Subject: Pellets from clean film scrap, without a water bath

Hello,

We sell recycling machines to small film converters. They throw away clean polyethylene edge trim and start-up film, and they want it back as pellets in their own hall. Please design a complete air-cooled line for this, from loose film to pellets ready for bagging. We expect to sell 120 a year, as a middle-priced product.

The film comes loose, at 50 to 60 g per litre. We need at least 45 kg/h of pellets, 2 to 4 mm long, at no more than 50 °C when bagged. No water may touch the plastic. There is a tap for cooling, good for 5 l/min. The melt must be filtered, and changing a dirty filter may stop the flow for a second at most. One person feeds the film by hand and also fills the bags, so the line must store at least an hour's output. People will lean or sit on the feeding place: allow 90 kg on its edge.

The halls are small. With its doors shut the line must stand within 5.2 x 3.0 m, under 2.2 m high, and weigh no more than 2.3 t dry. The supply is 400 V three-phase with neutral, with 45 kW of connected load at most, and compressed air at 6 bar.

Hands must be kept from moving parts, as the European machinery rules ask. Motors, bearings, seals and cylinders must be standard sizes that our customers can buy locally.

You build machines by fabrication and machining. At this number there is no money for steel moulds or large press dies, and your press brake cannot fold three walls from one sheet if the box is about as deep as it is wide.

Regards

## Design

**Loose film sets the size of the screw**

The hard part is getting 50 g/l film into a screw. I take a 75 mm screw with 21 turns of 75 mm pitch and a feed root of 49 mm. One turn of its feed channel holds about 0.17 litres. At 102 rpm and 50 g/l that is about 50 kg/h at best, if the film neither slips nor is packed. A 60 mm screw of the same proportions would take in about half, 26 kg/h, and could reach 45 only with film packed 1.7 times as dense. A 90 mm screw would feed easily, but I estimate the line around it at 2.6 t, which is over the limit.

The film still has to be pushed in. A second large machine to shred and compact it would need more than the 5 kW I have left before losses. So an air ram works in a tower over the throat. The throat is 206 x 72 mm and holds about 0.9 litres. At 20 strokes a minute and 50 g/l that is 54 kg/h. A 50 mm cylinder at 6 bar gives 1,180 N. The ram's foot is hollowed and stops 5.6 mm clear of the flights. It needs 225 mm of stroke, but the catalogue's next size is 250, which would drive it 19 mm into the screw. So the nuts on its two guide rods stop it 25 mm before the piston reaches the cylinder's end.

Under the throat sits a replaceable liner of nitriding steel. Its five grooves, 8 mm wide and 3 mm deep, keep the film from simply turning with the screw. Tap water at 3 l/min runs round the liner's front end and holds back the barrel's heat. It never meets the plastic.

The root then rises to 66 mm, which squeezes the channel about 2.7 to 1. Barrel and screw are nitriding steel too, since they wear on each other. Five 2 kW bands heat the barrel.

**Torque and thrust**

An 18.5 kW motor gives 120 N m at 1,470 rpm. A belt of 200:315 and gears of 20:49 and 19:71 make a ratio of 14.4. With 93% efficiency that is 1,609 N m at the screw. A motor in line with the gearbox's input shaft would make the line about 5.3 m long, so the motor stands beside the gearbox and drives it by a banded V-belt.

I design for 200 bar of melt. On the 75 mm bore that pushes the screw back with 88 kN. A spherical roller thrust bearing rated at 670 kN takes it, for a calculated 140,000 h at full speed under this load alone. It has a housing of its own in front of the gearbox, and the output shaft's rear bearing floats, so the gear case never carries this thrust.

**Changing the filter while the melt flows**

Opening a flange by hand would stop the line for far more than a second. I use a slide plate with two screens, 215 mm apart, which an oil cylinder moves across the melt. The 75 mm bores lose each other for 65 mm of the stroke, which is 0.3 s if the stroke takes 1 s. The 4.5 l/min pump alone would need 14 s to push 1.1 litres into the cylinder, so an accumulator delivers it. The cylinder pulls with 48 kN at 120 bar, against an estimated 37 kN of friction.

Six M16 bolts hold the die and its adapter. If the melt creeps out to the 110 mm spigot, 200 bar makes 190 kN, or about 200 MPa in each bolt.

**Knives a tenth of a millimetre from a die that moves**

Twenty 3 mm strands leave the die. Two knives at 1,400 rpm make 47 cuts a second, so pellets are 2.7 mm long at 60 kg/h and 2.1 mm at 45, if the strands don't swell. An inverter trims the speed. The knife spindle sits 68 mm to one side of the screw's axis. All the holes then lie 38 to 98 mm from it, within the knives' reach of 36 to 100.

A cutter standing on the base would be simplest. But the barrel grows by nearly 3 mm as it heats, or 0.16 mm for every 10 K, and the gap is 0.1 mm, so the die would run into the knives. I hang the cutter on the screen changer with four stainless stays, so that it travels with the die. A threaded quill sets the gap, 0.1 mm for 18 degrees of turn. Spindle and motor sit on a hinged door that closes on a machined face, so the gap returns after cleaning.

**Minutes in moving air**

A pellet blown through a hose is there for a second or so, which is too short to cool its core. Each cooling tower therefore drops the pellets from a cyclone into a fluid bed, 300 mm across and 150 mm deep. That is 10 litres, or 4.5 kg, and four and a half minutes at 60 kg/h. I estimate 65 °C after the first bed and 40 °C after the second, so one tower would miss the 50 °C.

Three blowers move the pellets from stage to stage, each through a 36 mm jet that draws them in. A rotary valve at each stage would do it too, but adds a drive and a place for warm pellets to jam. At 280 m³/h the air runs at 18.6 m/s in the 76 mm pipes.

**Making 120 a year**

The gear case, thrust housing, feed housing and the main belt's pulleys are sand-cast, with draft and machining stock. The base is welded mostly from 140 x 80 tube and laser-cut plate, and the gearbox bed is machined after welding. Covers, towers and cabinet are cut and folded, mostly from 2 mm sheet. Each tower has two walls in one sheet and the third as a separate piece, because the brake cannot fold three walls of so deep a box. The cabinet is only about half as deep as it is wide, so its three walls are one sheet. From the chute on, the pipes and vessels for pellets are stainless 304.

Motors, bearings, seals, both cylinders, heaters, blowers and electrics are bought from catalogues, as far as possible in standard IEC, ISO or DIN sizes.

Assembly starts with the welded base. The gearbox is built aside and bolted down, followed by thrust bearing, motor and belt. Then come feed housing, barrel, screw, changer and die. Jack screws under barrel and changer line them up with the gearbox. Feed tower, covers, tray, hood and cutter follow, and last the towers, silo, cabinet and hoses.

**Against the brief**

- Output: to be tested. With the lightest film the ram can deliver 54 kg/h, but it must pack it a little, since the screw takes in at most about 50 kg/h of it loose.
- Pellet length: not shown yet. The calculated 2.1 to 2.7 mm leaves out that strands swell as they leave the die, which shortens the pellets, and 2.1 is close to your 2 mm. The inverter can slow the knives to make up for it; the right speed has to be found by test.
- Bagging at 50 °C: to be tested; estimate 40 °C.
- Water: met, 3 l/min, none on the plastic.
- Filter change: 0.3 s by calculation; the stroke time is to be tested.
- Storage: met. Silo and cone hold 0.2 m³ below the inlet, about 90 kg, or an hour and a half at 60 kg/h.
- 90 kg on the tray's edge: to be tested. The 5 mm pan reaches 295 mm past the flat tops of its hoops; if 600 mm of its length shares the load, it sees about 104 MPa. This leaves out the two 50 x 6 mm hoops that carry the pan beside the tower; their bending has to be worked out first, with the load at its worst place.
- Room: met, 4.67 x 2.67 m and 1.97 m high, hoses included.
- Mass: about 2.0 t dry by estimate, so met on paper; to be weighed.
- Connected load: 40 kW by rating, mainly 25.1 kW of motors and 14.6 kW of heaters, against 45. Losses in motors and inverters come on top and take up most of the difference, so the limit isn't shown to be kept until they are added up from the makers' data.
- Standard bought parts: met for the screw's and the knives' motors, the bearings, the lip seals, the ram's cylinder and the oil cylinder's bore and mounting; missed for the oil cylinder's stroke of 215 mm and its rod, which are made to order, the blowers' built-in motors and the changer's hot seal. With the piston home, that rod's shoulder stands 121 mm out of the cylinder, further than a catalogue rod's. Before the line is sold, the oil cylinder must change to the catalogue stroke of 250 mm, with a stop, still to be worked out, that keeps its travel at 215 mm, and to a catalogue rod with a screwed extension, whose length has to be worked out from the maker's drawing. The blowers must change to standard IEC motors, with inverters that keep those of the jets and beds at their 6,000 rpm, since at the 2,850 rpm that the mains give they would lose over three quarters of their pressure; whether such motors stand this speed and fit in the towers, clear of the screw's way out, is still to be checked. The hot seal must change to one that your customers can buy locally, and whether such a seal stands the melt's heat has to be tested.
- Price: not costed. The parts list and the working hours have to be priced before you can tell whether it is a middle-priced product.
- Guarding: missed at two places. Belts are enclosed, and the cutter's lid stays locked until the knives stand still. But the feed mouth is open for hand feeding, with only a stop button beside it. Before the line is sold it needs a fixed feed tunnel there, low and long enough by ISO 13857 that no hand reaches ram or screw, and strong enough for 90 kg on its edge, since people will lean on it; output has to be tested through it. A hold-to-run switch for the ram alone would leave the screw turning within reach. The slide's front end is open too; it moves only while a key switch is held and the rear guard's door is shut. Before the line is sold, that end needs a guard with a switched door like the rear one, with room for the full stroke and for the slide heaters' leads, which travel with it. The model doesn't have any of these changes yet: it still has the made-to-order oil cylinder, the blowers with built-in motors and the old hot seal, and it lacks the feed tunnel and the guard at the slide's front end.

Two more trade-offs: heating takes about an hour, and the die soaks another 45 minutes before the knives may start. And the screw comes out forwards through the first tower, whose door and back must come off first.

design.py (build123d, millimetres) builds the pieces and their assembly, and ends with product, the parts list, where each made piece names the folder of its shop programs. Its other words: bodies: what moves as one, the first standing still; joins: how the copies of a body hold; joints: a tree, each at 0 in the pose drawn; stops: copies that meet at the end of a range; couples: gears, screws, belts and cables; order: each copy with the way it comes from, and how far; show: about six seconds of the product at work; carries: the load of its use; yearly: how many are made in a year; spec: the ratings, loads, sizes and flows of such a product; drives: what moves each axis; tools: tool points with their payload; harnesses: wires and cables with their ends, holds and runs, cut to length; fills: oil, gas, sand, potting or vacuum in a vessel, not drawn; tolerances: datums, sizes and fits that matter, by piece. Part 1 of 9:

FILE: design.py
"""Air-cooled film pelletizing line: 75 mm extruder with ram feed, slide screen changer, die-face cutter, two cooling towers, silo and control cabinet."""
import math
from functools import cache

from build123d import *

# x runs along the screw from the drive's end wall, y = 0 is the screw axis. Pairs are (from, to).

X, Y, Z = Vector(1, 0, 0), Vector(0, 1, 0), Vector(0, 0, 1)
CUT, KEEP = Mode.SUBTRACT, Mode.INTERSECT
CLEAR = {4: 4.5, 5: 5.5, 6: 6.6, 8: 9, 10: 11, 12: 13.5, 16: 17.5, 20: 22}
SHEET = 2
DRAFT, CAST_STOCK, CAST_R = 1, 4, 3  # sand castings
PLAY, SEAT_FIT, HUB_FIT = 0.05, 0.012, 0.03  # on the diameter: spigots loose, bearing seats k6, wheel seats n6
HOT_PLAY = 0.12  # of the spigots that warm up before their seats


def sin(degrees):
    return math.sin(math.radians(degrees))


def cos(degrees):
    return math.cos(math.radians(degrees))


def tan(degrees):
    return math.tan(math.radians(degrees))


def both(half, centre=0):
    return (centre - half, centre + half)


def mid(pair):
    return (pair[0] + pair[1]) / 2


def grid(us, vs):
    return [(u, v) for u in us for v in vs]


def ring(diameter, count, start=0, centre=(0, 0)):
    return [(centre[0] + diameter / 2 * cos(start + 360 * k / count), centre[1] + diameter / 2 * sin(start + 360 * k / count)) for k in range(count)]


def row(first, pitch, count):
    return [first + pitch * k for k in range(count)]


def about(centre, spots):
    return [(centre[0] + u, centre[1] + v) for u, v in spots]


# Base
AXIS_Z = 510
FRAME_Z = (110, 250)
RAIL_W, RAIL_H, RAIL_WALL, CAP_T = 80, 140, 6, 3
BASE_HALF, BASE_END = 240, 2050
RAIL_Y = BASE_HALF - RAIL_W / 2
DRIVE_X, DRIVE_Y = (-332, 0), (-540, 980)
DRIVE_RAILS_X = (DRIVE_X[0] + RAIL_W / 2, DRIVE_X[1] - RAIL_W / 2)
DRIVE_ENDS_Y = (DRIVE_Y[0] + RAIL_W / 2, DRIVE_Y[1] - RAIL_W / 2)
CROSS_X = (940, 1700, 2000)
LEG, FOOT, FOOT_T = 80, 105, 15
LEG_SPOTS = grid(DRIVE_RAILS_X, DRIVE_ENDS_Y[:1]) + grid((-230, DRIVE_RAILS_X[1]), DRIVE_ENDS_Y[1:]) + [(DRIVE_RAILS_X[1], RAIL_Y)] + grid(CROSS_X[::2], both(RAIL_Y))
END_WALL_X, END_WALL_TOP, HOOD_BACK_Y = (-20, 0), 742, 228
BED_Z = (FRAME_Z[1], 270)
WALL_BOLTS, WALL_BOLTS_OUT = [(-510, 698), (-510, 662)], (24, 50)
WALL_EYE_Y = -445
STAND_X, STAND_TOP, STOOL_X, STOOL_Z = (1988, 2003), 650, (1865, 1988), (339, 354)
STOOL_JACKS, SADDLE_T, SADDLE_R, SADDLE_JACKS = grid((1925,), both(120)), 25, (75, 105), both(45)  # four jack screws bring barrel and changer in line with the gearbox
ARCH_X, ARCH_H, BOND_X = (1930, 1972), 40, 1972  # the site's earth conductor is screwed to the rail behind the arch
SHELF_X, SHELF_Y, SHELF_Z = (820, 1650), (170, 500), (102, FRAME_Z[0])

MOTOR_X, MOTOR_Y, MOTOR_H = -320, 680, 180
MOTOR_FEET = grid((121, 362), both(139.5))
MOTOR_FOOT_T = 22
MOTOR_PLATE_X, MOTOR_PLATE_Y, MOTOR_PLATE_Z = (-270, 110), (420, 930), (310, AXIS_Z - MOTOR_H)
MOTOR_SLOT = (-46, 36)  # 40 in to put the belt on, 30 out to tension it
BEARER, BEARERS_Y = 60, (455, 895)
JACK_Y, JACK_Z = (435, 450), 341
JACKS = [(MOTOR_X + x, JACK_Z) for x, _ in MOTOR_FEET[::2]]
PULLEY_FACE, BELT_X, SHAFT_END = -431, -390, -430
MOTOR_PULLEY, GEAR_PULLEY, KNIFE_PULLEY = 200, 315, 100
MOTOR_SHAFT, INPUT_END, INPUT_SHOULDER, END_TAP = 48, 45, -346, (16, 38)
PULLEY_KEY_X = (SHAFT_END + 5, SHAFT_END + 75)
PULLEY_HUB, PULLEY_WEB, PULLEY_RIM, PULLEY_WINDOWS = 84, 18, 28, (50, ring(172, 6))
SPB = dict(width=14, over=3.5, depth=17.5, pitch=19, angle=38, belt=13, count=3)
SPZ = dict(width=8.5, over=2, depth=11, pitch=12, angle=34, belt=8, count=2)

# Gearbox but for its covers; z from the shafts' plane
FAST, SLOW = dict(module=4, pinion=20, wheel=49, centres=140), dict(module=5, pinion=19, wheel=71, centres=230)
BACKLASH, MID_Y, INPUT_Y = 0.2, -SLOW["centres"], -SLOW["centres"] - FAST["centres"]
CASE_X, CASE_Y, CASE_ROOM_X, CASE_ROOM_Y, CASE_WALL = (-312, -62), (-480, 224), (-270, -104), (-425, 198), 12
CASE_HALF, CASE_FOOT_HALF = 123, 135
CASE_FOOT_Z, CASE_TOP = (BED_Z[1] - AXIS_Z, BED_Z[1] - AXIS_Z + 22), 215
SPLIT_T, NECK_TOP, GASKET_T, GASKET_GAP = 22, 238, 2, 1.6
SPLIT_BOLTS = grid(both(108, mid(CASE_X)), (-460, -141, 150))
SPLIT_DOWELS = [(mid(CASE_X) + 60, -460), (mid(CASE_X) - 108, 180)]
CASE_BOLTS = grid(both(116, mid(CASE_X)), (-400, -130, 150))
FOOT_DOWEL, FOOT_DOWEL_DEPTH, FOOT_DOWELS = (16, 35), 18, [(mid(CASE_X) - 116, -300), (mid(CASE_X) + 116, 60)]
OIL_PAD_Y, OIL_PORTS_Z, OIL_PLUG = -443, (-60, -212), 20  # at the level glass the lowest rollers of the thrust bearing stand half in oil
BEARINGS = {"6206": (30, 62, 16), "6210": (50, 90, 20), "6310": (50, 110, 27), "6218": (90, 160, 30)}
SEATS = {  # y, bearing, its rear and front place, cap diameter, screw circle, screws
    "input": (INPUT_Y, "6210", -295, -99, 126, 108, 4),
    "middle": (MID_Y, "6310", -302, -99, 148, 130, 4),
    "output": (0, "6218", -302, -102, 210, 186, 8)}
CASE_BOSSES = {"input": 136, "middle": 156, "output": 258}
SEALS = {"input": (50, 68, 8), "output": (90, 110, 12), "thrust": (110, 130, 12), "knife": (30, 42, 7)}
CAP_FLANGE, CAP_SEAT, END_PLAY, SEAT_LIP = 15, 6.5, 0.2, 10
CAP_TAP_DEPTH, THRUST_TAP_DEPTH = 20, 27
CORD, CORD_GROOVE = 3, (4, 2.4)  # the seal ring's O-ring, ISO 3601-2: its groove's width and depth
FACE_CORD, CORD_BED = 2, (5.5, 1.5)  # the O-rings under the caps: how much wider than the seat their bed is, and its depth
FAST_WHEEL_X, SLOW_WHEEL_X, MIDDLE_SEAT, OUTPUT_SEAT = (-264, -214), (-194, -114), 55, 95
WHEEL_HUB, WHEEL_RIM, WHEEL_WEB, WHEEL_WINDOWS = 150, 304, 28, (25, ring(227, 6))
HATCH_X, HATCH_T = (-322, -62), 12
HATCHES_Y = ((-130, 110), (-420, -320))
BREATHER, CASE_EYE = (-235, 0), (-100, 15)
THRUST_X, THRUST_FLANGE, THRUST_FLANGES, THRUST_BEARING_X = (CASE_X[1], 140), 250, (25, 28), (30, 84)
THRUST_SCREWS, FEED_SCREWS = ring(226, 8, 22.5), ring(222, 8, 22.5)
THRUST_CORE, THRUST_NECK, THRUST_PLUG_X, THRUST_PLUG_Z = 144, 120, 92, 108
OIL_WAY, OIL_WAY_AT, OIL_WAY_SEAT, THRUST_RELIEF = 8, (0, -93), 16, 204  # the drilling that joins the thrust bearing's bath to the sump, and the bed of its O-ring
SEAL_RING_X, SEAL_RING_D = (110, 134), 176
OUTPUT_X, OUTPUT_BORE = (-328, 112), 32

# Hood
HOOD_X, HOOD_Y, HOOD_Z, HOOD_R = -495, (-580, 1025), (148, 745), 47
HOOD_FRONT_END, HOOD_REAR_END, HOOD_TOP_T, RIM = -45, -255, 3, 24
HOOD_SCREWS = [(-352, y) for y in (-525, -485, -222, -176, 71, 123, 800, 850)]
GUARD_X = (DRIVE_X[0] - 3, DRIVE_X[0])
GUARD_SCREWS = grid((-400, 0, 400, 800), (200,))
MOTOR_TRAVEL, HUB_SLOT, HUB_HOLE = (-40, 30), 100, PULLEY_HUB + 8
SLOT_COVER, SLOT_COVER_T, SLOT_COVER_SCREWS, HUB_COLLAR = (260, 180), 3, grid((0,), both(77)), (133, 3.6, 16)  # diameter, wall and length
PANEL_GAP, PANEL_Z, PANEL_ENDS = 25, (320, 722), (-313, 865)
PANEL_SPACERS = grid((-450, 780), (380, 660))
PANEL_SLOT, PANEL_SLOTS = 3, [((140, 550), row(632, 10, 7)), ((-85, 110), row(632, 10, 7)), ((120, 535), row(370, 10, 5))]
BAFFLE_GAP, BAFFLE_Y, BAFFLE_H = 10, (-100, 640), 110
SHAFT_COVER, SHAFT_HOLE = 135, 90  # the black cover on the screw's axis is part of the belt's guard
SHAFT_COVER_SCREWS = ring(114, 3, 90)
STRIP_X, STRIP_SCREWS = (-275, HOOD_FRONT_END), grid((-258, -58), (176, 716))

# Screw, barrel and feed; z from the screw axis, but from the floor for the fans, the tower and what it carries
BORE, FLIGHT_GAP, PITCH, LAND, TURNS = 75, 0.1, 75, 7.5, 21
FEED_ROOT, METER_ROOT, FEED_TURNS, TAPER_TURNS, ROOT_R = 49, 66, 7, 8, 8
FLIGHT_X = 235
SHANK, SHANK_X, SHANK_KEY_X, SHANK_KEYS, DRAW_TAP = 50, (-2, 128), (5, 105), (0, 180), (20, 48)
FEED_X, FEED_BOX_X, FEED_BOX_HALF, FEED_BOX_Z, FEED_DECK = (THRUST_X[1], 515), (237, 497), 110, (-50, 53), 96
RAM_X, THROAT, THROAT_R, RAM_STROKE = 358, (206, 72), 10, 225
BARREL_D, BARREL_X, SPIGOT = 130, (FEED_X[1], 1835), 110
BARREL_REAR_SCREWS, BARREL_FRONT_SCREWS = ring(160, 8, 22.5), ring(170, 8, 22.5)
BARREL_FLANGES = (27, 30)
FEED_FLANGES, FEED_BODY, FEED_SIDE, FEED_BORE = (28, 30), 170, 88, BORE + 0.3
LINER_D, LINER_SCREWS, LINER_SOCKET, LINER_SCREW_RELIEF = 100, grid((280, 326), (0,)), (16.5, 8), 14
LINER_SEAT_D, WATER_SEAT_D, WATER_BORE, WATER_TAP = 34, 30, 8, 16
WATER_X, WATER_DEPTH, WATER_PORTS = (472, 496), 4, grid((476,), both(30))  # the cooling channel between throat and barrel
LINER_CORDS_X, LINER_CORD_GROOVE = (466, 502), (2.7, 1.5)
SPIGOT_LENGTH, PROBE_DEPTH, PORT_DEPTH = 5, 20, 20
MELT_THREAD, MELT_SEAT = (12.7, 1.27), (11.4, 7.94)  # melt sensor port 1/2-20 UNF: thread, and the two diameters of its 45 degree seat
LINER_X = (225, FEED_X[1] - SPIGOT_LENGTH - END_PLAY)
LINER_GROOVES, LINER_GROOVE = row(0, 72, 5), (8, 3)  # their turns from the top; width and depth
RUN_OUT_W, RUN_OUT_SLOPE = 10, 1.7  # the grooves go on in the barrel, and run out two diameters past the throat
LANTERN_D, LANTERN_END, LEAK_D, LEAK_X = 130, 166, 18, 154  # the open room between the oil seal and the feed bore, and the hole under it
PORT_RELIEF_X, PORT_RELIEF, PORT_RAMP = (471.5, 481), 1, 3  # an undercut lets the liner's O-ring pass the water ports untouched
BANDS_X, BAND_LENGTH, PROBES_X, SENSOR_X = row(670, 220, 5), 200, (1000, 1440), 1750  # three bands melt and two meter, each zone with its own probe
BAND_SCREWS, LIMITERS_X = grid(both(60), both(BARREL_D / 2 + 20)), (1220, 1664)
FANS_X, FAN_Z, FAN_DEPTH, GUARD_T, FAN_SCREWS = (820, 1500), 372, 38, 3, grid(both(52.5), both(52.5))
TOWER_X, TOWER_HALF, TOWER_WALL, TOWER_HEEL, SILL_Y = (245, 530), 95, 8, 145, (-95, -80)
TOWER_BASE_Z = (AXIS_Z + FEED_DECK, AXIS_Z + FEED_DECK + 10)
ROOF_Z, RAM_PLATE_Z = (884, 894), (894, 906)
TOWER_SCREWS = grid((280, 470), both(62))
RODS_X, ROD_D, RAM_Z = both(80, RAM_X), 16, (553, 636)
BUSH_D, BUSH_NECK = 22, 19
AIR_SCREWS = grid(both(23.25, RAM_X), both(23.25))  # ISO 15552 size 50
VALVE_AT, REGULATOR_AT, EXHAUSTS = (460, 780), (345, 750), grid((22,), (-48, -22))
FEED_STOP_AT, FEED_STOP_SCREWS, FEED_TIES = (41, 834), grid((0,), both(40)), grid((405,), (825, 685))

# Covers and tray
COVER_X, COVER_HALF, COVER_TOP = (3, 1830), 155, 655
COVER_FOOT, COVER_KNEE, COVER_WAIST, COVER_SHOULDER = 155, 362, 448, 585
COVER_SLOPE, COVER_HEM, COVER_LAP = 52, 63, 18  # the shoulder's angle, its width under the tray, and the covers' overlap
FEED_WINDOW_X, FEED_WINDOW_TOP = (340, 624), 573
COVER_SCREWS = grid(row(170, 367, 5), (203,))
COVER_VENT, COVER_VENTS = 9, [(x + 22 * k, rise) for k, rise in enumerate(row(22, 15, 4)) for x in row(1530, 19, 10)]
HOOPS_X, HOOP_SCREW_RISE = (700, 1300), 45
COVER_TIES_X, COVER_TIES_Z = (1640, 1400), row(480, 45, 3)
SHROUD_X, SHROUD_HALF, SHROUD_HEMS, SHROUD_T = (562, 1680), 100, (420, 540), 1.5
BOARD_X, BOARD_W, BOARD_T, BOARD_SCREWS = (570, 1470), 160, 10, grid(row(620, 400, 3), both(55))
NAME_X, NAME_Z = (744, 1154), (483, 573)
NAME_SCREWS = grid((NAME_X[0] + 8, mid(NAME_X), NAME_X[1] - 8), (NAME_Z[0] + 8, NAME_Z[1] - 8))
TRAY_X, TRAY_Y, TRAY_T, TRAY_FLOOR, TRAY_LIP, TRAY_TOP = (240, 1388), (-400, 110), 3, 637, 663, 785
PAN_T, TRAY_ARM_T, TRAY_ARM_TIP = 5, 12, (-385, 14)  # the arms under the pan: their thickness, reach and height there
TRAY_BACK = [(TOWER_X[1] + 5, 90), (835, 10), (TRAY_X[1] - TRAY_T, 10)]
TRAY_SCREWS_Y, SILL_SCREWS = (-20, 80), grid(both(100, mid(TOWER_X)), (mid(SILL_Y),))

# Screen changer and die; z from the screw axis
CHANGER_X, CHANGER_HALF, CHANGER_HIGH = (BARREL_X[1], 1980), 160, 150
SLOT_X, SLOT_HALF = (1878, 1935.5), 89
SLIDE_Y, SLIDE_STROKE = (-140, 300), 215
TIE_SPOTS, TIE_LENGTH, OIL_PLATE_T = grid(both(48, mid(SLOT_X)), both(85)), 250, 25
OIL_PLATE_Y = (CHANGER_HALF + TIE_LENGTH, CHANGER_HALF + TIE_LENGTH + OIL_PLATE_T)
OIL_SCREWS = grid(both(41.35, mid(SLOT_X)), both(41.35))  # ISO 6020-2 size 80
BODY_HEATERS, BODY_HEATER_BORE, BODY_HEATER_TAP = grid((mid(SLOT_X),), both(108)), (16, 300), (20, 20)
CAP_SCREWS, CHANGER_CAP_T, CHANGER_EYE = grid((1858, 1925), both(125)), 25, (12, 26)
CAP_PROBE_HOLE, HEATER_PASS, OIL_PLATE_X, OIL_PLATE_HALF = 22, 32, both(72, mid(SLOT_X)), 135  # the body's heaters are drawn out through the cylinder's plate
CAGE_Y, CAGE_T, CAGE_PLAY = (CHANGER_HALF + 2, OIL_PLATE_Y[1]), 3, 1  # the guard round the slide's rear end
CAGE_FACE, CAGE_WINDOW, CAGE_GAP, CAGE_HINGES_Z, CAGE_SWING = OIL_PLATE_X[0] - CAGE_T, ((182, 385), (-58, 80)), 1.5, (-25, 45), 70
CAGE_FRONT_SCREWS, CAGE_FLOOR_SCREWS = grid((mid(OIL_PLATE_Y),), both(115)), grid(both(48, mid(SLOT_X)), (mid(OIL_PLATE_Y),))
CAGE_GROMMETS, GROMMET_HOLE = [(mid(SLOT_X), 275), (mid(SLOT_X), 235)], 12  # below and above
CAGE_SWITCH_AT, CAGE_KEY_AT, CAGE_SWITCH_SIZE = (400, mid(CAGE_WINDOW[1])), (370, mid(CAGE_WINDOW[1])), (18, 22, 60)
CAGE_EARS, CAGE_EAR_T = grid((0,), both(37)), 5
HEAD_BOX_AT, HEAD_BOX_SCREWS = (1922, -35), grid((0,), both(50))
LEAD_CLIPS, CLIP_D, CLIP_T, CLIP_ARM = grid((1902, 1934), (-145,)), 5.7, 0.8, 11
DIE_D, ADAPTER_X, DIE_X, DIE_FACE = 180, (CHANGER_X[1], 2095), (2095, 2125), 2135
DIE_SCREWS, DIE_HOLES = ring(140, 6), ring(56, 14) + ring(30, 6, 15)
DIE_BAND_X, DIE_BAND_LENGTH, DIE_PROBES_X = 2047, 70, (2030, 2066)
PACK_AT, PACK_SCREWS = (1450, 375), grid(both(165), both(85))
JUNCTION_AT, JUNCTION_SIZE, JUNCTION_SCREWS = (1040, 405), (360, 130, 290), grid(both(192), both(45))
JUNCTION_FRONT, JUNCTION_TOP, JUNCTION_BACK = grid(row(-154, 28, 12), (190,)), grid((-160, -125, -90, 55, 90, 125, 160, 20), (0,)), grid(row(-60, 60, 4), (130,))
CABLE_WINDOW, BASE_EARTH = ((865, 1215), (268, 338)), (1225, 290)

# Cutter
BOX_X, BOX_HALF, BOX_Z, BOX_T = (2090, 2310), 225, (250, 797), 3
CUTTER_FRAME_X, KNIFE_PLATE_X, LID_H = (2298, BOX_X[1]), (BOX_X[1], 2320), 18
STAYS, STAY_D, STAY_STUD, STAY_TAP = grid(both(135), both(130, AXIS_Z)), 40, 22, 26  # the cutter hangs on the changer, and moves with the die
KNIFE_DOOR_AXIS, KNIFE_DOOR_HINGES_Z, KNIFE_DOOR_SWING = (KNIFE_PLATE_X[1] + 2, -190), (380, 720), 60
KNIFE_DOOR_SCREWS, KNIFE_DOOR_LOW, HEAD_HOLE = [*grid((190,), (355, 705)), (-140, AXIS_Z)], 262, 24  # the door passes over the screws' heads
SLING_HOLE, SLING_AT = 20, (198, 765)
SWING_D, SWING_T, SWING_ARM, SWING_LEAN, SWING_SHOULDER = 48, 9.8, 23, 45, (8, 10)  # DIN 6371 size 10 on DIN 923 M6x10; its pivot lies below the screw, so that it hangs open
SWING_PIVOTS = about((SWING_ARM * cos(SWING_LEAN), -SWING_ARM * sin(SWING_LEAN)), KNIFE_DOOR_SCREWS)
MOTOR_TIES, LOCK_TIES = grid((380, 140, -90), (277,)), grid((-70,), (430, 640))
KNIFE_Y, KNIFE_GAP, KNIFE_ANGLE, KNIFE_SPAN, KNIFE_HOLES = 68, 0.1, 35, (36, 100), (50, 84)
KNIFE_BEARINGS_X, KNIFE_NOSE, KNIFE_HOUSING_X, KNIFE_BODY, KNIFE_FLANGE = (2197, 2301), 2190, (2258, KNIFE_PLATE_X[1] + 10), 106, 150
QUILL_D, QUILL_THREAD, QUILL_PITCH, QUILL_THREAD_X, HOUSING_RELIEF_X = 85, 90, 2, (2236, 2280), (2282, 2288)
QUILL_NUT, SPANNER_X, SPANNER_HOLE = (120, 16), 2226, (6, 5)
KNIFE_MOTOR_Y, KNIFE_MOTOR_SLIDE, B5_FLANGE_T, B5_RECESS, KNIFE_PULLEY_X = 348, 15, 12, (65.2, 4), (2333, 2361)
HOUSING_SCREWS, KNIFE_CAP_SCREWS, KNIFE_MOTOR_SCREWS = ring(128, 4, 45), ring(74, 3, 90), ring(165, 4, 45)
BELT_GUARD_Y, BELT_GUARD_HALF, BELT_GUARD_END = (-12, 460), 100, 2378
BELT_GUARD_SCREWS = grid((130, 230), both(BELT_GUARD_HALF + 14, AXIS_Z))
LID_AXIS, LID_HINGES_X = (BOX_HALF + 7, BOX_Z[1]), (2135, 2265)
DUCT_X, DUCT_Y, DUCT_Z, DUCT_PORT = (2105, 2305), (255, 385), (660, 885), (2155, 750)
QUENCH_D, QUENCH_CORNERS = 38, [(DUCT_PORT[0], y, z) for y, z in ((DUCT_Y[0] + BOX_T, DUCT_PORT[1]), (100, DUCT_PORT[1]), (40, 632))]
DUCT_STAYS_X, DUCT_STAY_Z = (2115, 2290), (665, 770)
LID_REST = (DUCT_Y[0] - LID_AXIS[0], DUCT_Z[1] - LID_AXIS[1])  # the open lid leans on the duct's edge, past its centre
LID_SWING = round(math.degrees(math.atan2(*LID_REST) + math.acos(LID_H / math.hypot(*LID_REST))), 1)
BLOWER_OUT, BLOWER_RISE, BLOWER_INLET = 120, 73, 48
BLOWER_SCREWS = grid(both(52), both(35, BLOWER_RISE))
BLOWER_AT = (DUCT_X[0] - BLOWER_OUT, mid(DUCT_Y), 762)
CONVEYOR_OUT, CONVEYOR_RISE, CONVEYOR_WHEEL, VOLUTE = 140, 134, 250, (172, 136)  # the three conveying blowers and the two of the beds
CONVEYOR_SCREWS = about((0, CONVEYOR_RISE - BLOWER_RISE), BLOWER_SCREWS)
LOCK_Y, LOCK_Z, LOCK_T = 20, (690, 785), 32
LOCK_SCREWS, TONGUE_SCREWS = grid(both(33, LOCK_Y), (705,)), grid(both(15, LOCK_Y), (804,))
LAMP_AT = (2278, mid(DUCT_Y), DUCT_Z[1])
PIPE, PIPE_WALL, HOSE_D, HOSE_PITCH, HOSE_RIB, CUFF, HOSE_STOP = 76, 1.5, 90, 22, 2.5, 50, (100, 6)
CHUTE_Z, CHUTE_AXIS_Z, CHUTE_NOSE_Y, CHUTE_PIPE_Y = (165, BOX_Z[0]), 75, -385, (-590, -40)
CHUTE_BACK_Y = (BOX_HALF - PIPE_WALL, BOX_HALF - PIPE_WALL + 6)

# Cooling towers, from the middle of the front's foot
COOLERS = (Pos(2945, 232, 0), Pos(3015, -396, 0))  # the screw's axis passes through the first one's door
COOLER_D, COOLER_HALF, COOLER_Z, COOLER_LIP = 600, 310, (50, 1728), 32
COOLER_PANEL_Z, COOLER_PANELS = (1170, 1693), {"front": 555, "side": 510}
COOLER_DOOR_HALF, COOLER_DOOR_Z, COOLER_HINGES_Z, COOLER_SWING = 278, (200, 1123), (340, 980), 120
COOLER_LOCK = (237, 940)
COOLER_BACK_SCREWS = grid(both(293), row(120, 510, 4))
COOLER_FEET, COOLER_FLOOR_T, DECK_Z = grid((50, 550), both(260)), 5, (1145, 1148)
CYCLONE_X, CYCLONE_D, DRUM_Z, CONE_END_Z = 380, 380, (1250, 1600), 1125
BED_D, WIND_FLOOR_D, WIND_FLOOR_Z, BED_SCREEN_Z = 300, 344, (794, 800), (920, 921.5)  # under the cyclone, a fluid bed on a wind box
BED_DEPTH, BED_DRAIN, BED_PORT = 150, 14, (0, -104)  # 4.5 kg of pellets stay in each bed, over four minutes at 60 kg/h
INLET_Y, INLET_Z, OUTLET_Z, STUB_END = 138, 1530, 200, 670
COOLER_GLAND, COOLER_EARTH = (175, -235), (50, -95)
INJECTOR_X, JET_D, DROP_D, VENT_D = (315, 321), 36, 60, 200
CYCLONE_FLANGE, CYCLONE_SCREWS = 420, ring(402, 8, 22.5)
ROOF_LUG, ROOF_LUG_T = 40, 5
ROOF_SCREWS = grid(both(COOLER_D / 2 - SHEET - ROOF_LUG / 2, COOLER_D / 2), both(COOLER_HALF - SHEET - ROOF_LUG / 2))

# Silo, from the foot of its axis
SILO = Pos(3478, -1065, 0) * Rot(0, 0, -4)
SILO_D, SILO_Z, SILO_FLANGE, FLANGE_T = 560, (914, 1965), 590, 6
STAND_TUBE, STAND_H, STAND_LEGS, STAND_LOW_Z, APRON_Z = 40, 1440, (325, 275), 104, 1268
SPOUT = Pos(0, -265, 506) * Rot(-27, 0, 0)
SILO_INLET, SILO_INLET_END = (225, 1620), 400
SILO_HINGE, CONE_SWING, GATE_STROKE = (-SILO_D / 2 - 30, SILO_Z[0] - FLANGE_T), 175, 80
HINGE_LUG_T, SHELL_LUG_X, CONE_LUG_X = 6, 30, 23.5
WINDOW_Z, CATCH_H, CATCH_T = (1105, 1450), 30, 20

# Control cabinet, from the middle of the door's foot
CABINET = Pos(2570, -625, 0)
CABINET_HALF, CABINET_X, CABINET_H, CABINET_FLOOR, DOOR_T = 360, (21, 400), 1110, 58, 18
DOOR_Z = (140, 1055)  # it ends over a fixed sill, so that it clears the hose
CABINET_HINGES_Z, CABINET_PIVOT, CABINET_SWING = (290, 900), (8, -352), 105
COLUMNS = (117, 10, -97, -187)
ROUND_DEVICES = {
    "Power lamp": [(COLUMNS[0], 990)], "Alarm lamp": [(COLUMNS[1], 990)], "Emergency stop": [(COLUMNS[2], 990)],
    "Speed knob": grid(COLUMNS[:2], (754,)),
    "Start stop button": grid(COLUMNS[:3], (689,)) + [(COLUMNS[2], 607)],
    "Slide switch": [(COLUMNS[3], 689)], "Selector switch": [*grid(COLUMNS[:2], (545,)), (COLUMNS[2], 459)]}
PANEL_UNITS = {  # places, bezel, cut-out, depth
    "Inverter keypad": (grid(COLUMNS[:2], (869,)), (74, 135), (68, 128), 22),
    "Ammeter": ([(-107, 860)], (96, 48), (92, 45), 80),
    "Temperature controller": (grid(COLUMNS[:2], (607,)), (48, 48), (45, 45), 80),
    "Cabinet lock": ([(295, 550)], (35, 125), (25, 110), 14)}
CABINET_FAN, LOUVRES = (230, 975), grid((110, 278), row(150, 24, 22))
LEFT_LOUVRES = [(x, z) for x, z in LOUVRES if z > 200]
CABINET_EYES, DOOR_BUFFERS = grid((200,), both(322)), grid((345,), (300, 900))
MOUNT_X, MOUNT_POSTS, POST_D = (372, 375), grid(both(270), (185, 1000)), 20
DIN_Z = (550, 375, 230)
INVERTERS = {"Main inverter": ((150, 852), (175, 300, 190)), "Knife inverter": ((12, 910), (90, 180, 140))}
RELAY_SPOTS, RELAY_SIZE = grid(row(-68, -70, 4), (740,)), (60, 120, 110)
WAYS_Y, NARROW_WAYS_Y = (250, 180, *row(110, -48, 4), -100, -157, -240), (216, -196)  # where the wires leave the middle duct
RAIL_DEVICES = {  # rail (or one for each), places, width, height, depth
    "Main breaker": (0, WAYS_Y[:1], 54, 82, 72), "Main contactor": (0, WAYS_Y[1:2], 56, 100, 112), "Motor breaker": (0, WAYS_Y[2:6], 45, 90, 78),
    "Heater breaker": (0, WAYS_Y[6:7], 54, 82, 72), "Head breaker": (0, WAYS_Y[7:8], 54, 82, 72), "Control supply": (0, WAYS_Y[8:], 55, 90, 100),
    "Ram timer": (1, WAYS_Y[:1], 36, 78, 80), "Safety relay": (1, WAYS_Y[1:2], 45, 90, 112), "Motor contactor": (1, WAYS_Y[2:8], 45, 78, 88), "Knife breaker": (1, WAYS_Y[8:], 54, 82, 72),
    "Standstill monitor": (1, NARROW_WAYS_Y[:1], 22.5, 90, 112), "Zone controller": ((1, 0), 2 * NARROW_WAYS_Y[1:], 22.5, 90, 100),
    "Terminal strip": (2, (170, -33), 200, 52, 56), "Earth terminal": (2, (-200,), 100, 52, 56)}
DUCTS = {  # height, ends, and where fingers are broken out
    "Upper duct": (635, (-314, 45), [y for y, _ in (*RELAY_SPOTS, INVERTERS["Knife inverter"][0])]), "Middle duct": (462, (-290, 290), WAYS_Y + NARROW_WAYS_Y), "Lower duct": (300, (-290, 215), (170, -33, -200))}
GLANDS = {  # cable diameter, thread, spanner, places in the left wall
    "Mains gland": (22.5, 40, 50, [(295, 155)]), "Large gland": (16.5, 32, 40, [(225, 155), (255, 95)]),
    "Cable gland": (8.5, 20, 24, [(100, 95), (125, 155), (150, 95), (200, 95), (315, 95), (355, 95)]), "Head gland": (10.2, 20, 24, [(352, 155)]),
    "Small gland": (5, 12, 15, [(55, 95), (78, 155), (172, 155), (42, 155), (42, 122)])}
ISOLATOR, DOOR_EARTH, WALL_EARTH = (200, 900), (-200, 290), (265, 760)
WALL_TIE, DOOR_TIE, TIE_RISE = (90, 760), (-255, 400), 6.5


# ---------------------------------------------------------------- sketch and feature helpers

def outline(points):
    """A face through (u, v) or (u, v, corner radius)."""
    corners = []
    for k, point in enumerate(points):
        here, before, after = (Vector(*p[:2]) for p in (point, points[k - 1], points[(k + 1) % len(points)]))
        if len(point) < 3 or not point[2]:
            corners.append((here, None, here))
            continue
        a, b = (before - here).normalized(), (after - here).normalized()
        half = math.acos(a.dot(b)) / 2
        reach = point[2] / math.tan(half)
        corners.append((here + a * reach, here + (a + b).normalized() * (point[2] / math.sin(half) - point[2]), here + b * reach))
    edges = []
    for (start, crown, end), following in zip(corners, corners[1:] + corners[:1]):
        if crown is not None:
            edges.append(Edge.make_three_point_arc(start, crown, end))
        if (following[0] - end).length > 1e-6:
            edges.append(Edge.make_line(end, following[0]))
    return Face(Wire(edges))


def rect(us, vs, r=0):
    return outline([(us[0], vs[0], r), (us[1], vs[0], r), (us[1], vs[1], r), (us[0], vs[1], r)])


def disc(d, at=(0, 0)):
    return Face(Wire.make_circle(d / 2, Plane(origin=(*at, 0))))


def hexagon(flats):
    return outline(ring(flats / cos(30), 6))


def folded(points, t, r=None):
    """The section of a folded sheet: the points follow one face, the metal lies to their left; r, or a point's third number, is the inside radius."""
    spots = [Vector(*p[:2]) for p in points]
    ways = [(b - a).normalized() for a, b in zip(spots, spots[1:])]
    face, back = [], []
    for k, spot in enumerate(spots):
        come, go = ways[max(k - 1, 0)], ways[min(k, len(ways) - 1)]
        shifted = spot + Z.cross(come + go) * (t / (1 + come.dot(go)))
        inside = points[k][2] if len(points[k]) > 2 else r or t
        radii = (0, 0) if k in (0, len(ways)) else (inside + t, inside) if come.cross(go).Z > 0 else (inside, inside + t)
        face.append((spot.X, spot.Y, radii[0]))
        back.append((shifted.X, shifted.Y, radii[1]))
    return outline(face + back[::-1])


def prism(axis, sketches, span, mode=Mode.ADD):
    """Extrudes along an axis. Sketches lie in (y, z) for "X", (x, z) for "Y" and (x, y) for "Z"; a Plane serves as an axis too."""
    plane, way = (axis, axis.z_dir) if isinstance(axis, Plane) else {"X": (Plane.YZ, X), "Y": (Plane.XZ, Y), "Z": (Plane.XY, Z)}[axis]
    place = Location(way * span[0]) * plane.location
    sketches = sketches if isinstance(sketches, list) else [sketches]
    extrude([sketch.moved(place) for sketch in sketches], amount=span[1] - span[0], dir=way, mode=mode)


def block(xs, ys, zs, mode=Mode.ADD, r=0):
    prism("Z", rect(xs, ys, r), zs, mode)


def boss(axis, d, span, spots=((0, 0),), mode=Mode.ADD):
    prism(axis, [disc(d, spot) for spot in spots], span, mode)


def drill(axis, d, span, spots=((0, 0),)):
    boss(axis, d, span, spots, CUT)


def turned(profile, axis="X", at=(0, 0, 0), mode=Mode.ADD):
    """Revolves a profile of (place along the axis, radius)."""
    along, out = {"X": (X, Y), "Y": (Y, Z), "Z": (Z, X)}[axis]
    revolve(outline(profile).moved(Plane(origin=at, x_dir=along, z_dir=along.cross(out)).location), Axis(at, along), mode=mode)


def stepped(start, *steps, lead=0):
    """The profile of a shaft from start: steps of (diameter, end), with a chamfer at both ends."""
    points, place = [], start
    for d, end in steps:
        points += [(place, d / 2), (end, d / 2)]
        place = end
    if lead:
        points = [(start, points[0][1] - lead), (start + lead, points[0][1]), *points[1:-1], (place - lead, points[-1][1]), (place, points[-1][1] - lead)]
    return [(start, 0), *points, (place, 0)]


def shouldered(start, *steps, lead=1, ground=()):
    """The profile of a stepped shaft with broken edges. Each shoulder has a radius, and beside the diameters in ground a relief, DIN 509 E."""
    points = [(start, 0), (start, steps[0][0] / 2 - lead), (start + lead, steps[0][0] / 2)]
    for (before, place), (after, _) in zip(steps, steps[1:]):
        low, high, way = min(before, after) / 2, max(before, after) / 2, 1 if after > before else -1
        root = [(place - 3 * way, low), (place - 1.2 * way, low - 0.5), (place, low - 0.5, 0.8)] if 2 * low in ground else [(place, low, 0.4)]
        points += [*root, (place, high - 0.5), (place + 0.5 * way, high)][::way]
    d, end = steps[-1]
    return [*points, (end - lead, d / 2), (end, d / 2 - lead), (end, 0)]


def bored(start, *steps, lead=1):
    """The profile of a stepped bore, with a lead-in at both mouths."""
    _, (_, first), *between, (end, last), _ = stepped(start, *steps)
    return [(start, 0), (start, first + lead), (start + lead, first), *between, (end - lead, last), (end, last + lead), (end, 0)]


def centre_hole(face, way, d=8):
    turned([(face, 0), (face, d / 2), (face + way * d * cos(30), 0)], mode=CUT)


def end_tap(face, d, depth):
    """A tapped centre hole, DIN 332 D."""
    turned([(face, 0), (face, d / 2 + 2), (face + 4 * cos(30), d / 2), (face + depth, d / 2), (face + depth, 0)], mode=CUT)


def drawn(parting, sketch, half, mode=Mode.ADD, crown=0):
    """A cast shape that narrows from the parting plane to both sides; crown rounds its outer edges."""
    with BuildPart(mode=Mode.PRIVATE) as shape:
        extrude(sketch.moved(parting.location), amount=half, both=True, taper=DRAFT)
        if crown:
            fillet([edge for edge in shape.edges() if abs(parting.to_local_coords(edge @ 0.5).Z) > half - 0.01], crown)
    add(shape.part, mode=mode)


def cast_disc(parting, d, xs):
    """A flange about x whose faces draw from the parting plane."""
    with BuildPart(mode=Mode.PRIVATE) as flange:
        boss("X", d, xs)
        drawn(parting, rect(xs, both(d)), d, KEEP)
    add(flange.part)


def blend(part, r):
    """Rounds a casting's sharp inside corners."""
    sides = {}
    for face in part.faces():
        for edge in face.edges():
            sides.setdefault(edge, []).append(face)

    def hollow(edge, first, second):
        spot = edge @ 0.5
        between = first.normal_at(spot) - second.normal_at(spot)
        return between.length > 0.5 and part.is_inside(spot + 0.3 * between.normalized())

    fillet([edge for edge, faces in sides.items() if len(faces) == 2 and hollow(edge, *faces)], r)


def cast_pockets(parting, sketches, floor, mouth, r):
    """Pockets in both sides of a casting, with draft and a rounded floor."""
    with BuildPart(mode=Mode.PRIVATE) as sand:
        for sketch in sketches:
            extrude(sketch.moved(parting.offset(mouth).location), amount=mouth - floor, dir=-parting.z_dir, taper=2 * DRAFT)
        fillet([edge for edge in sand.edges() if parting.to_local_coords(edge @ 0.5).Z < floor + 0.01], r)
    add([sand.part, sand.part.mirror(parting)], mode=CUT)


KEYS = {24: (8, 7, 4), 45: (14, 9, 5.5), 48: (14, 9, 5.5), 50: (14, 9, 5.5), 55: (16, 10, 6), 95: (25, 14, 9)}  # DIN 6885: width, height, depth in the shaft


def keyseat(d, span, turn=0):
    width, _, depth = KEYS[d]
    prism(Plane.XY.rotated((turn, 0, 0)), rect(span, both(width / 2), width / 2), (d / 2 - depth, d / 2 + 1), CUT)


def key_top(d):
    _, height, depth = KEYS[d]
    return d / 2 - depth + height


def keyway_top(d):
    return key_top(d) + 0.3


def keyways(d, span, turns=(0,)):
    prism("X", [rect(both(KEYS[d][0] / 2), (0, keyway_top(d))).rotate(Axis.Z, turn) for turn in turns], span, CUT)


def keyed_bore(d, span, lead=1):
    turned(bored(span[0], (d, span[1]), lead=lead), mode=CUT)
    keyways(d, span)


def box_tube(axis, width, height, wall, span):
    prism(axis, rect(both(width / 2), both(height / 2), 2 * wall), span)
    prism(axis, rect(both(width / 2 - wall), both(height / 2 - wall), wall), span, CUT)


def pipe(axis, span, at=(0, 0), d=PIPE, wall=PIPE_WALL):
    boss(axis, d, span, [at])
    drill(axis, d - 2 * wall, span, [at])


def upright_pan(face, back, ys, zs, t=SHEET):
    """A sheet across x at face, with four returns that reach to back, and open corners."""
    for axis, ends, across in (("Z", ys, zs), ("Y", zs, ys)):
        points = [(back, ends[1]), (face, ends[1]), (face, ends[0]), (back, ends[0])]
        prism(axis, folded(points if back > face else points[::-1], t), (across[0] + 2 * t, across[1] - 2 * t))


def flat_pan(face, back, xs, ys, t=SHEET):
    """A level sheet at the height face, with four returns that reach to back, and open corners."""
    for axis, ends, across in (("Y", xs, ys), ("X", ys, xs)):
        points = [(ends[0], back), (ends[0], face), (ends[1], face), (ends[1], back)]
        prism(axis, folded(points if back > face else points[::-1], t), (across[0] + 2 * t, across[1] - 2 * t))


def countersink(d, top, spots, axis="Z"):
    for u, v in spots:
        turned([(top, 0), (top, 1.12 * d), (top - 1.12 * d, 0)], axis, (u, v, 0) if axis == "Z" else (0, u, v), CUT)


def ring_groove(d, span, depth):
    """Round a diameter about x."""
    revolve(rect(span, both(depth, d / 2)), Axis.X, mode=CUT)


# ---------------------------------------------------------------- standard parts

HEX_SIZES = {4: (7, 2.8, 3.2), 5: (8, 3.5, 4.7), 6: (10, 4, 5.2), 8: (13, 5.3, 6.8), 10: (16, 6.4, 8.4), 12: (18, 7.5, 10.8), 16: (24, 10, 14.8), 20: (30, 12.5, 18)}  # flats, head, nut
CAP_HEADS = {4: 7, 5: 8.5, 6: 10, 8: 13, 10: 16, 12: 18, 16: 24}
BUTTON_HEADS = {4: (7.6, 2.2), 5: (9.5, 2.75), 6: (10.5, 3.3), 8: (14, 4.4)}
WASHERS = {5: (5.3, 10, 1), 10: (10.5, 20, 2), 12: (13, 24, 2.5)}
CLINCH_HOLE, CLINCH_BODY = {4: 5.4, 5: 6.4, 6: 8.75}, {4: (7.9, 2), 5: (8.7, 2), 6: (11, 4)}  # self-clinching nuts
G_EIGHTH, G_QUARTER = (9.7, 0.907), (13.16, 1.337)  # pipe threads G1/8 and G1/4: diameter and pitch
LOCK_WASHERS = {5: (5.3, 10, 0.6), 6: (6.4, 11, 0.7), 16: (17, 26, 1.2)}  # DIN 6798 A, pressed flat


@cache
def make_fastener(standard, d, length=0):
    with BuildPart() as part:
        if standard in ("ISO4032", "ISO7040", "ISO10511"):
            prism("Z", hexagon(HEX_SIZES[d][0]), (0, HEX_SIZES[d][2]))
            if standard != "ISO4032":
                boss("Z", HEX_SIZES[d][0] - 0.6, (0, d + 1 if standard == "ISO10511" else HEX_SIZES[d][2] + 0.3 * d))
            drill("Z", d, (0, 30))
        elif standard == "CLINCH":
            turned(stepped(-0.9, (CLINCH_HOLE[d], 0), CLINCH_BODY[d]), "Z")
            drill("Z", d, both(5))
        elif standard == "ISO7089":
            boss("Z", WASHERS[d][1], (0, WASHERS[d][2]))
            drill("Z", WASHERS[d][0], (0, 5))
        else:
            boss("Z", d, (-length, 0))
        if standard == "ISO4017":
            prism("Z", hexagon(HEX_SIZES[d][0]), (0, HEX_SIZES[d][1]))
        if standard == "ISO4762":
            boss("Z", CAP_HEADS[d], (0, d))
            prism("Z", hexagon(0.75 * d), (0.45 * d, d), CUT)
        if standard == "ISO7380":
            head, high = BUTTON_HEADS[d]
            turned([(0, 0), (0, head / 2), (0.4 * high, 0.45 * head), (high, 0.2 * head), (high, 0)], "Z")
        if standard == "ISO10642":
            turned([(0, 0), (0, d), (-0.12 * d, d), (-0.62 * d, d / 2), (-0.62 * d, 0)], "Z")
    return part.part


@cache
def make_bearing_ring(number, inner):
    bore, outside, width = BEARINGS[number]
    race = bore + 0.32 * (outside - bore)
    with BuildPart() as part:
        boss("Z", race if inner else outside, (0, width))
        drill("Z", bore if inner else race + 0.6, (0, width))
    return part.part


@cache
def make_lock_washer(d):
    bore, outside, t = LOCK_WASHERS[d]
    with BuildPart() as part:
        boss("Z", outside, (0, t))
        drill("Z", bore, (0, t))
    return part.part


def make_ring(bore, outside, width):
    """Lip seals, circlips and the like, along x."""
    with BuildPart() as part:
        boss("X", outside, (0, width))
        drill("X", bore, (0, width))
    return part.part


def make_sleeve(bore, outside, length, lead=0.5):
    """A turned ring along x."""
    with BuildPart() as part:
        turned(stepped(0, (outside, length), lead=lead))
        turned(bored(0, (bore, length), lead=lead), mode=CUT)
    return part.part


def make_o_ring(bore, cord):
    with BuildPart() as part:
        Torus((bore + cord) / 2, cord / 2)
    return part.part


@cache
def make_key(d, length):
    width, height, depth = KEYS[d]
    with BuildPart() as part:
        block((0, length), both(width / 2), (d / 2 - depth, d / 2 - depth + height), r=width / 2)
    return part.part


@cache
def make_eye_bolt(d):
    outside, inside, collar, shank = {8: (36, 20, 20, 13), 12: (54, 30, 30, 20)}[d]  # DIN 580
    with BuildPart() as part:
        turned(stepped(-shank, (d, 0), (collar, 0.7 * d)), "Z")
        with Locations(Pos(0, 0, outside / 2 + 0.2 * d) * Rot(90, 0, 0)):
            Torus((outside + inside) / 4, (outside - inside) / 4)
    return part.part


@cache
def make_hinge_half(moving):
    """A weld-on pin hinge along z: the fixed leaf reaches to -y, the moving one to +y, both lying on x = 7."""
    with BuildPart() as part:
        side = 1 if moving else -1
        span = (0, 30) if moving else (-30, 0)
        boss("Z", 12, span)
        block((2, 7), sorted((0, side * 18)), span)
        if moving:
            drill("Z", 6.2, (0, 24))
        else:
            boss("Z", 6, (0, 22))
    return part.part


def make_dowel(d, length):
    with BuildPart() as part:
        boss("Z", d, (0, length))
    return part.part


def make_thin_nut(d, flats):
    with BuildPart() as part:
        prism("Z", hexagon(flats), (0, d / 2))
        drill("Z", d, (0, d / 2))
    return part.part


# ---------------------------------------------------------------- base

@cache
def make_frame_tube(length):
    """Rails, end tubes and cross members."""
    with BuildPart() as part:
        box_tube("X", RAIL_W, RAIL_H, RAIL_WALL, (0, length))
    return part.part


def make_base_rail():
    """Drilled alike on both sides, so that it serves at the front and the rear."""
    with BuildPart() as part:
        add(make_frame_tube(BASE_END - CAP_T))
        drill("Y", 6, both(RAIL_W), [(x, z - mid(FRAME_Z)) for x, z in COVER_SCREWS])
        drill("Z", 6, (0, RAIL_H), grid(HOOPS_X, (0,)))
        drill("Z", CLEAR[10], (0, RAIL_H), [(BOND_X, 0)])
    return part.part


def make_drive_rail():
    with BuildPart() as part:
        box_tube("Y", RAIL_W, RAIL_H, RAIL_WALL, (DRIVE_Y[0] + RAIL_W, DRIVE_Y[1] - RAIL_W))
        drill("X", 6, (-RAIL_W, 0), [(y, z - mid(FRAME_Z)) for y, z in GUARD_SCREWS])
    return part.part


def make_tube_cap():
    with BuildPart() as part:
        prism("X", rect(both(RAIL_W / 2), both(RAIL_H / 2), 2 * RAIL_WALL), (0, CAP_T))
    return part.part


def make_leg():
    with BuildPart() as part:
        box_tube("Z", LEG, LEG, 4, (0, FRAME_Z[0] - FOOT_T))
    return part.part


def make_foot_plate():
    with BuildPart() as part:
        block(both(FOOT / 2), both(FOOT / 2), (0, FOOT_T), r=8)
        drill("Z", 16, (0, FOOT_T))  # vent
    return part.part


def make_gearbox_bed():
    with BuildPart() as part:
        block((DRIVE_X[0] + 4, END_WALL_X[0] - 4), (-500, HOOD_BACK_Y - 3), BED_Z, r=10)
        block((-250, -110), (-400, 130), BED_Z, CUT, 30)
        drill("Z", 16, BED_Z, CASE_BOLTS)
        drill("Z", FOOT_DOWEL[0], BED_Z, FOOT_DOWELS)
    return part.part

def make_end_wall():
    with BuildPart() as part:
        block(END_WALL_X, (DRIVE_Y[0], HOOD_BACK_Y + SHEET), (FRAME_Z[1], END_WALL_TOP))
        drill("X", THRUST_FLANGE + 10, END_WALL_X, [(0, AXIS_Z)])
        drill("X", CLEAR[12], END_WALL_X, WALL_BOLTS)
        drill("Z", 12, (END_WALL_TOP - 26, END_WALL_TOP), [(mid(END_WALL_X), WALL_EYE_Y)])
    return part.part


def make_motor_bearer():
    with BuildPart() as part:
        box_tube("X", BEARER, BEARER, RAIL_WALL, (DRIVE_X[0] + 4, MOTOR_PLATE_X[1]))
    return part.part


def make_bearer_cap():
    with BuildPart() as part:
        prism("X", rect(both(BEARER / 2), both(BEARER / 2), 2 * RAIL_WALL), (0, CAP_T))
    return part.part


def make_motor_plate():
    with BuildPart() as part:
        block(MOTOR_PLATE_X, MOTOR_PLATE_Y, MOTOR_PLATE_Z, r=10)
        prism("Z", [rect(both(7.5, MOTOR_X + x), [MOTOR_Y + y + end for end in MOTOR_SLOT], 7.5) for x, y in MOTOR_FEET], MOTOR_PLATE_Z, CUT)
        block((-150, -10), both(110, MOTOR_Y), MOTOR_PLATE_Z, CUT, 30)
    return part.part


def make_jack_lug():
    with BuildPart() as part:
        block(both(20), JACK_Y, (MOTOR_PLATE_Z[1], JACK_Z + 20))
        drill("Y", 12, JACK_Y, [(0, JACK_Z)])
    return part.part


SADDLE_AXES = [Pos(0, 0, AXIS_Z) * Rot(180 + turn, 0, 0) for turn in SADDLE_JACKS]


def saddle_outline():
    flat = SADDLE_R[1] / cos(SADDLE_JACKS[1])
    half = [(140, FRAME_Z[1]), (45, AXIS_Z - flat + 45, 10), (100, AXIS_Z - flat + 100), (100, AXIS_Z - 30, 5)]
    prism("X", outline(half + [(-y, *rest) for y, *rest in half[::-1]]), both(SADDLE_T / 2))
    drill("X", 2 * SADDLE_R[0], both(SADDLE_T / 2), [(0, AXIS_Z)])


def make_barrel_saddle():  # the barrel rests on its two jack screws, and slides on them as it grows
    with BuildPart() as part:
        saddle_outline()
        for axis in SADDLE_AXES:
            drill(Plane(axis), 12, (0, SADDLE_R[1]))
    return part.part


def make_head_stand():
    with BuildPart() as part:
        block(STAND_X, both(BASE_HALF), (FRAME_Z[1], STAND_TOP))
        prism("X", rect(both(CHANGER_HALF + 5), (STOOL_Z[1], STAND_TOP + 50), 15), STAND_X, CUT)
    return part.part


def make_stool_cheek():
    with BuildPart() as part:
        block(STOOL_X, both(7.5), (FRAME_Z[1], STOOL_Z[0]))
        prism("Y", rect(ARCH_X, both(ARCH_H, FRAME_Z[1]), 10), both(7.5), CUT)
    return part.part


def make_stool_plate():
    with BuildPart() as part:
        block(STOOL_X, both(BASE_HALF), STOOL_Z)
        drill("Z", 12, STOOL_Z, STOOL_JACKS)
    return part.part


def make_stand_gusset():
    with BuildPart() as part:
        prism("Y", outline([(STAND_X[0], 415), (STAND_X[0], STAND_TOP), (STAND_X[0] - 12, STAND_TOP), (STAND_X[0] - 40, 415)]), both(5))
    return part.part


def make_fan_bracket():
    foot = FRAME_Z[1]
    with BuildPart() as part:
        prism("X", folded([(-205, foot), (-168, foot), (-80, FAN_Z - SHEET), (80, FAN_Z - SHEET), (168, foot), (205, foot)], SHEET), both(70))
        drill("Z", 116, (FAN_Z - 5, FAN_Z))
        drill("Z", CLINCH_HOLE[4], (FAN_Z - 5, FAN_Z), FAN_SCREWS)
    return part.part


def make_pack_shelf():
    with BuildPart() as part:
        prism("X", folded([(SHELF_Y[0], SHELF_Z[0]), (SHELF_Y[1], SHELF_Z[0]), (SHELF_Y[1], SHELF_Z[0] + 56)], SHELF_Z[1] - SHELF_Z[0], 10), SHELF_X)
        block(both(LEG / 2 + 6, CROSS_X[0]), (0, BASE_HALF + 6), SHELF_Z, CUT, 10)
        drill("Z", 8, SHELF_Z, [(PACK_AT[0] + x, PACK_AT[1] + y) for x, y in PACK_SCREWS])
        drill("Z", 6, SHELF_Z, [(JUNCTION_AT[0] + x, JUNCTION_AT[1] + y) for x, y in JUNCTION_SCREWS])
    return part.part


# ---------------------------------------------------------------- main motor and belts

def fins(inner, outer, count, width, angles):
    """Cooling fins along a motor's axis, within the given spans of angle."""
    fin = rect((inner, outer), both(width / 2))
    return [fin.rotate(Axis.Z, a) for a in row(0, 360 / count, count) if any(low <= a <= high for low, high in angles)]


def make_main_motor():
    """IEC 180M on feet, from the shaft's shoulder."""
    sole = -MOTOR_H
    with BuildPart() as part:
        turned([(1, 0), (1, 60), (18, 66), (45, 150), (60, 155), (450, 155), (450, 180), (650, 180, 45), (650, 0)])
        prism("X", fins(150, 178, 36, 5, [(0, 210), (330, 360)]), (60, 445))
        for side in (-1, 1):
            block((85, 400), sorted((side * 100, side * 175)), (sole, sole + MOTOR_FOOT_T))
            block((85, 400), sorted((side * 95, side * 118)), (sole, -95))
        drill("Z", 14.5, (sole, sole + MOTOR_FOOT_T), MOTOR_FEET)
        block((75, 215), both(90), (140, 256), r=14)
        with BuildSketch(Plane.XY.offset(256)):
            add(rect((71, 219), both(94), 16))
        extrude(amount=29, taper=30)
        boss("Z", 16, (246, 266), grid((73, 217), both(92)))
        boss("Y", 38, (-112, -85), [(178, 228)])
        boss("Z", 40, (150, 205), [(280, 0)])
        with Locations(Pos(280, 0, 232) * Rot(0, 90, 0)):
            Torus(26, 7)
        drill("X", 60.4, (0, 101))
    return part.part


def make_main_motor_shaft():
    end = SHAFT_END - MOTOR_X
    with BuildPart() as part:
        turned(stepped(end, (MOTOR_SHAFT, 0), (60, 100), lead=1))
        keyseat(MOTOR_SHAFT, [x - MOTOR_X for x in PULLEY_KEY_X])
        drill("X", END_TAP[0], (end, end + END_TAP[1]))
    return part.part


def groove_half(belts, below_rim):
    return belts["width"] / 2 + (belts["over"] - below_rim) * tan(belts["angle"] / 2)


def groove_places(belts):
    return row(-belts["pitch"] * (belts["count"] - 1) / 2, belts["pitch"], belts["count"])


def grooves(belts, datum):
    rim = datum / 2 + belts["over"]
    top, floor = groove_half(belts, 0), groove_half(belts, belts["depth"])
    for x in groove_places(belts):
        turned([(x - top, rim), (x - floor, rim - belts["depth"]), (x + floor, rim - belts["depth"]), (x + top, rim)], mode=CUT)


def pulley_sizes(datum, hub_end):
    """The rim's radius and half width, and the ends of the hub."""
    return datum / 2 + SPB["over"], groove_places(SPB)[-1] + 12.5, (PULLEY_FACE - BELT_X, hub_end - BELT_X)
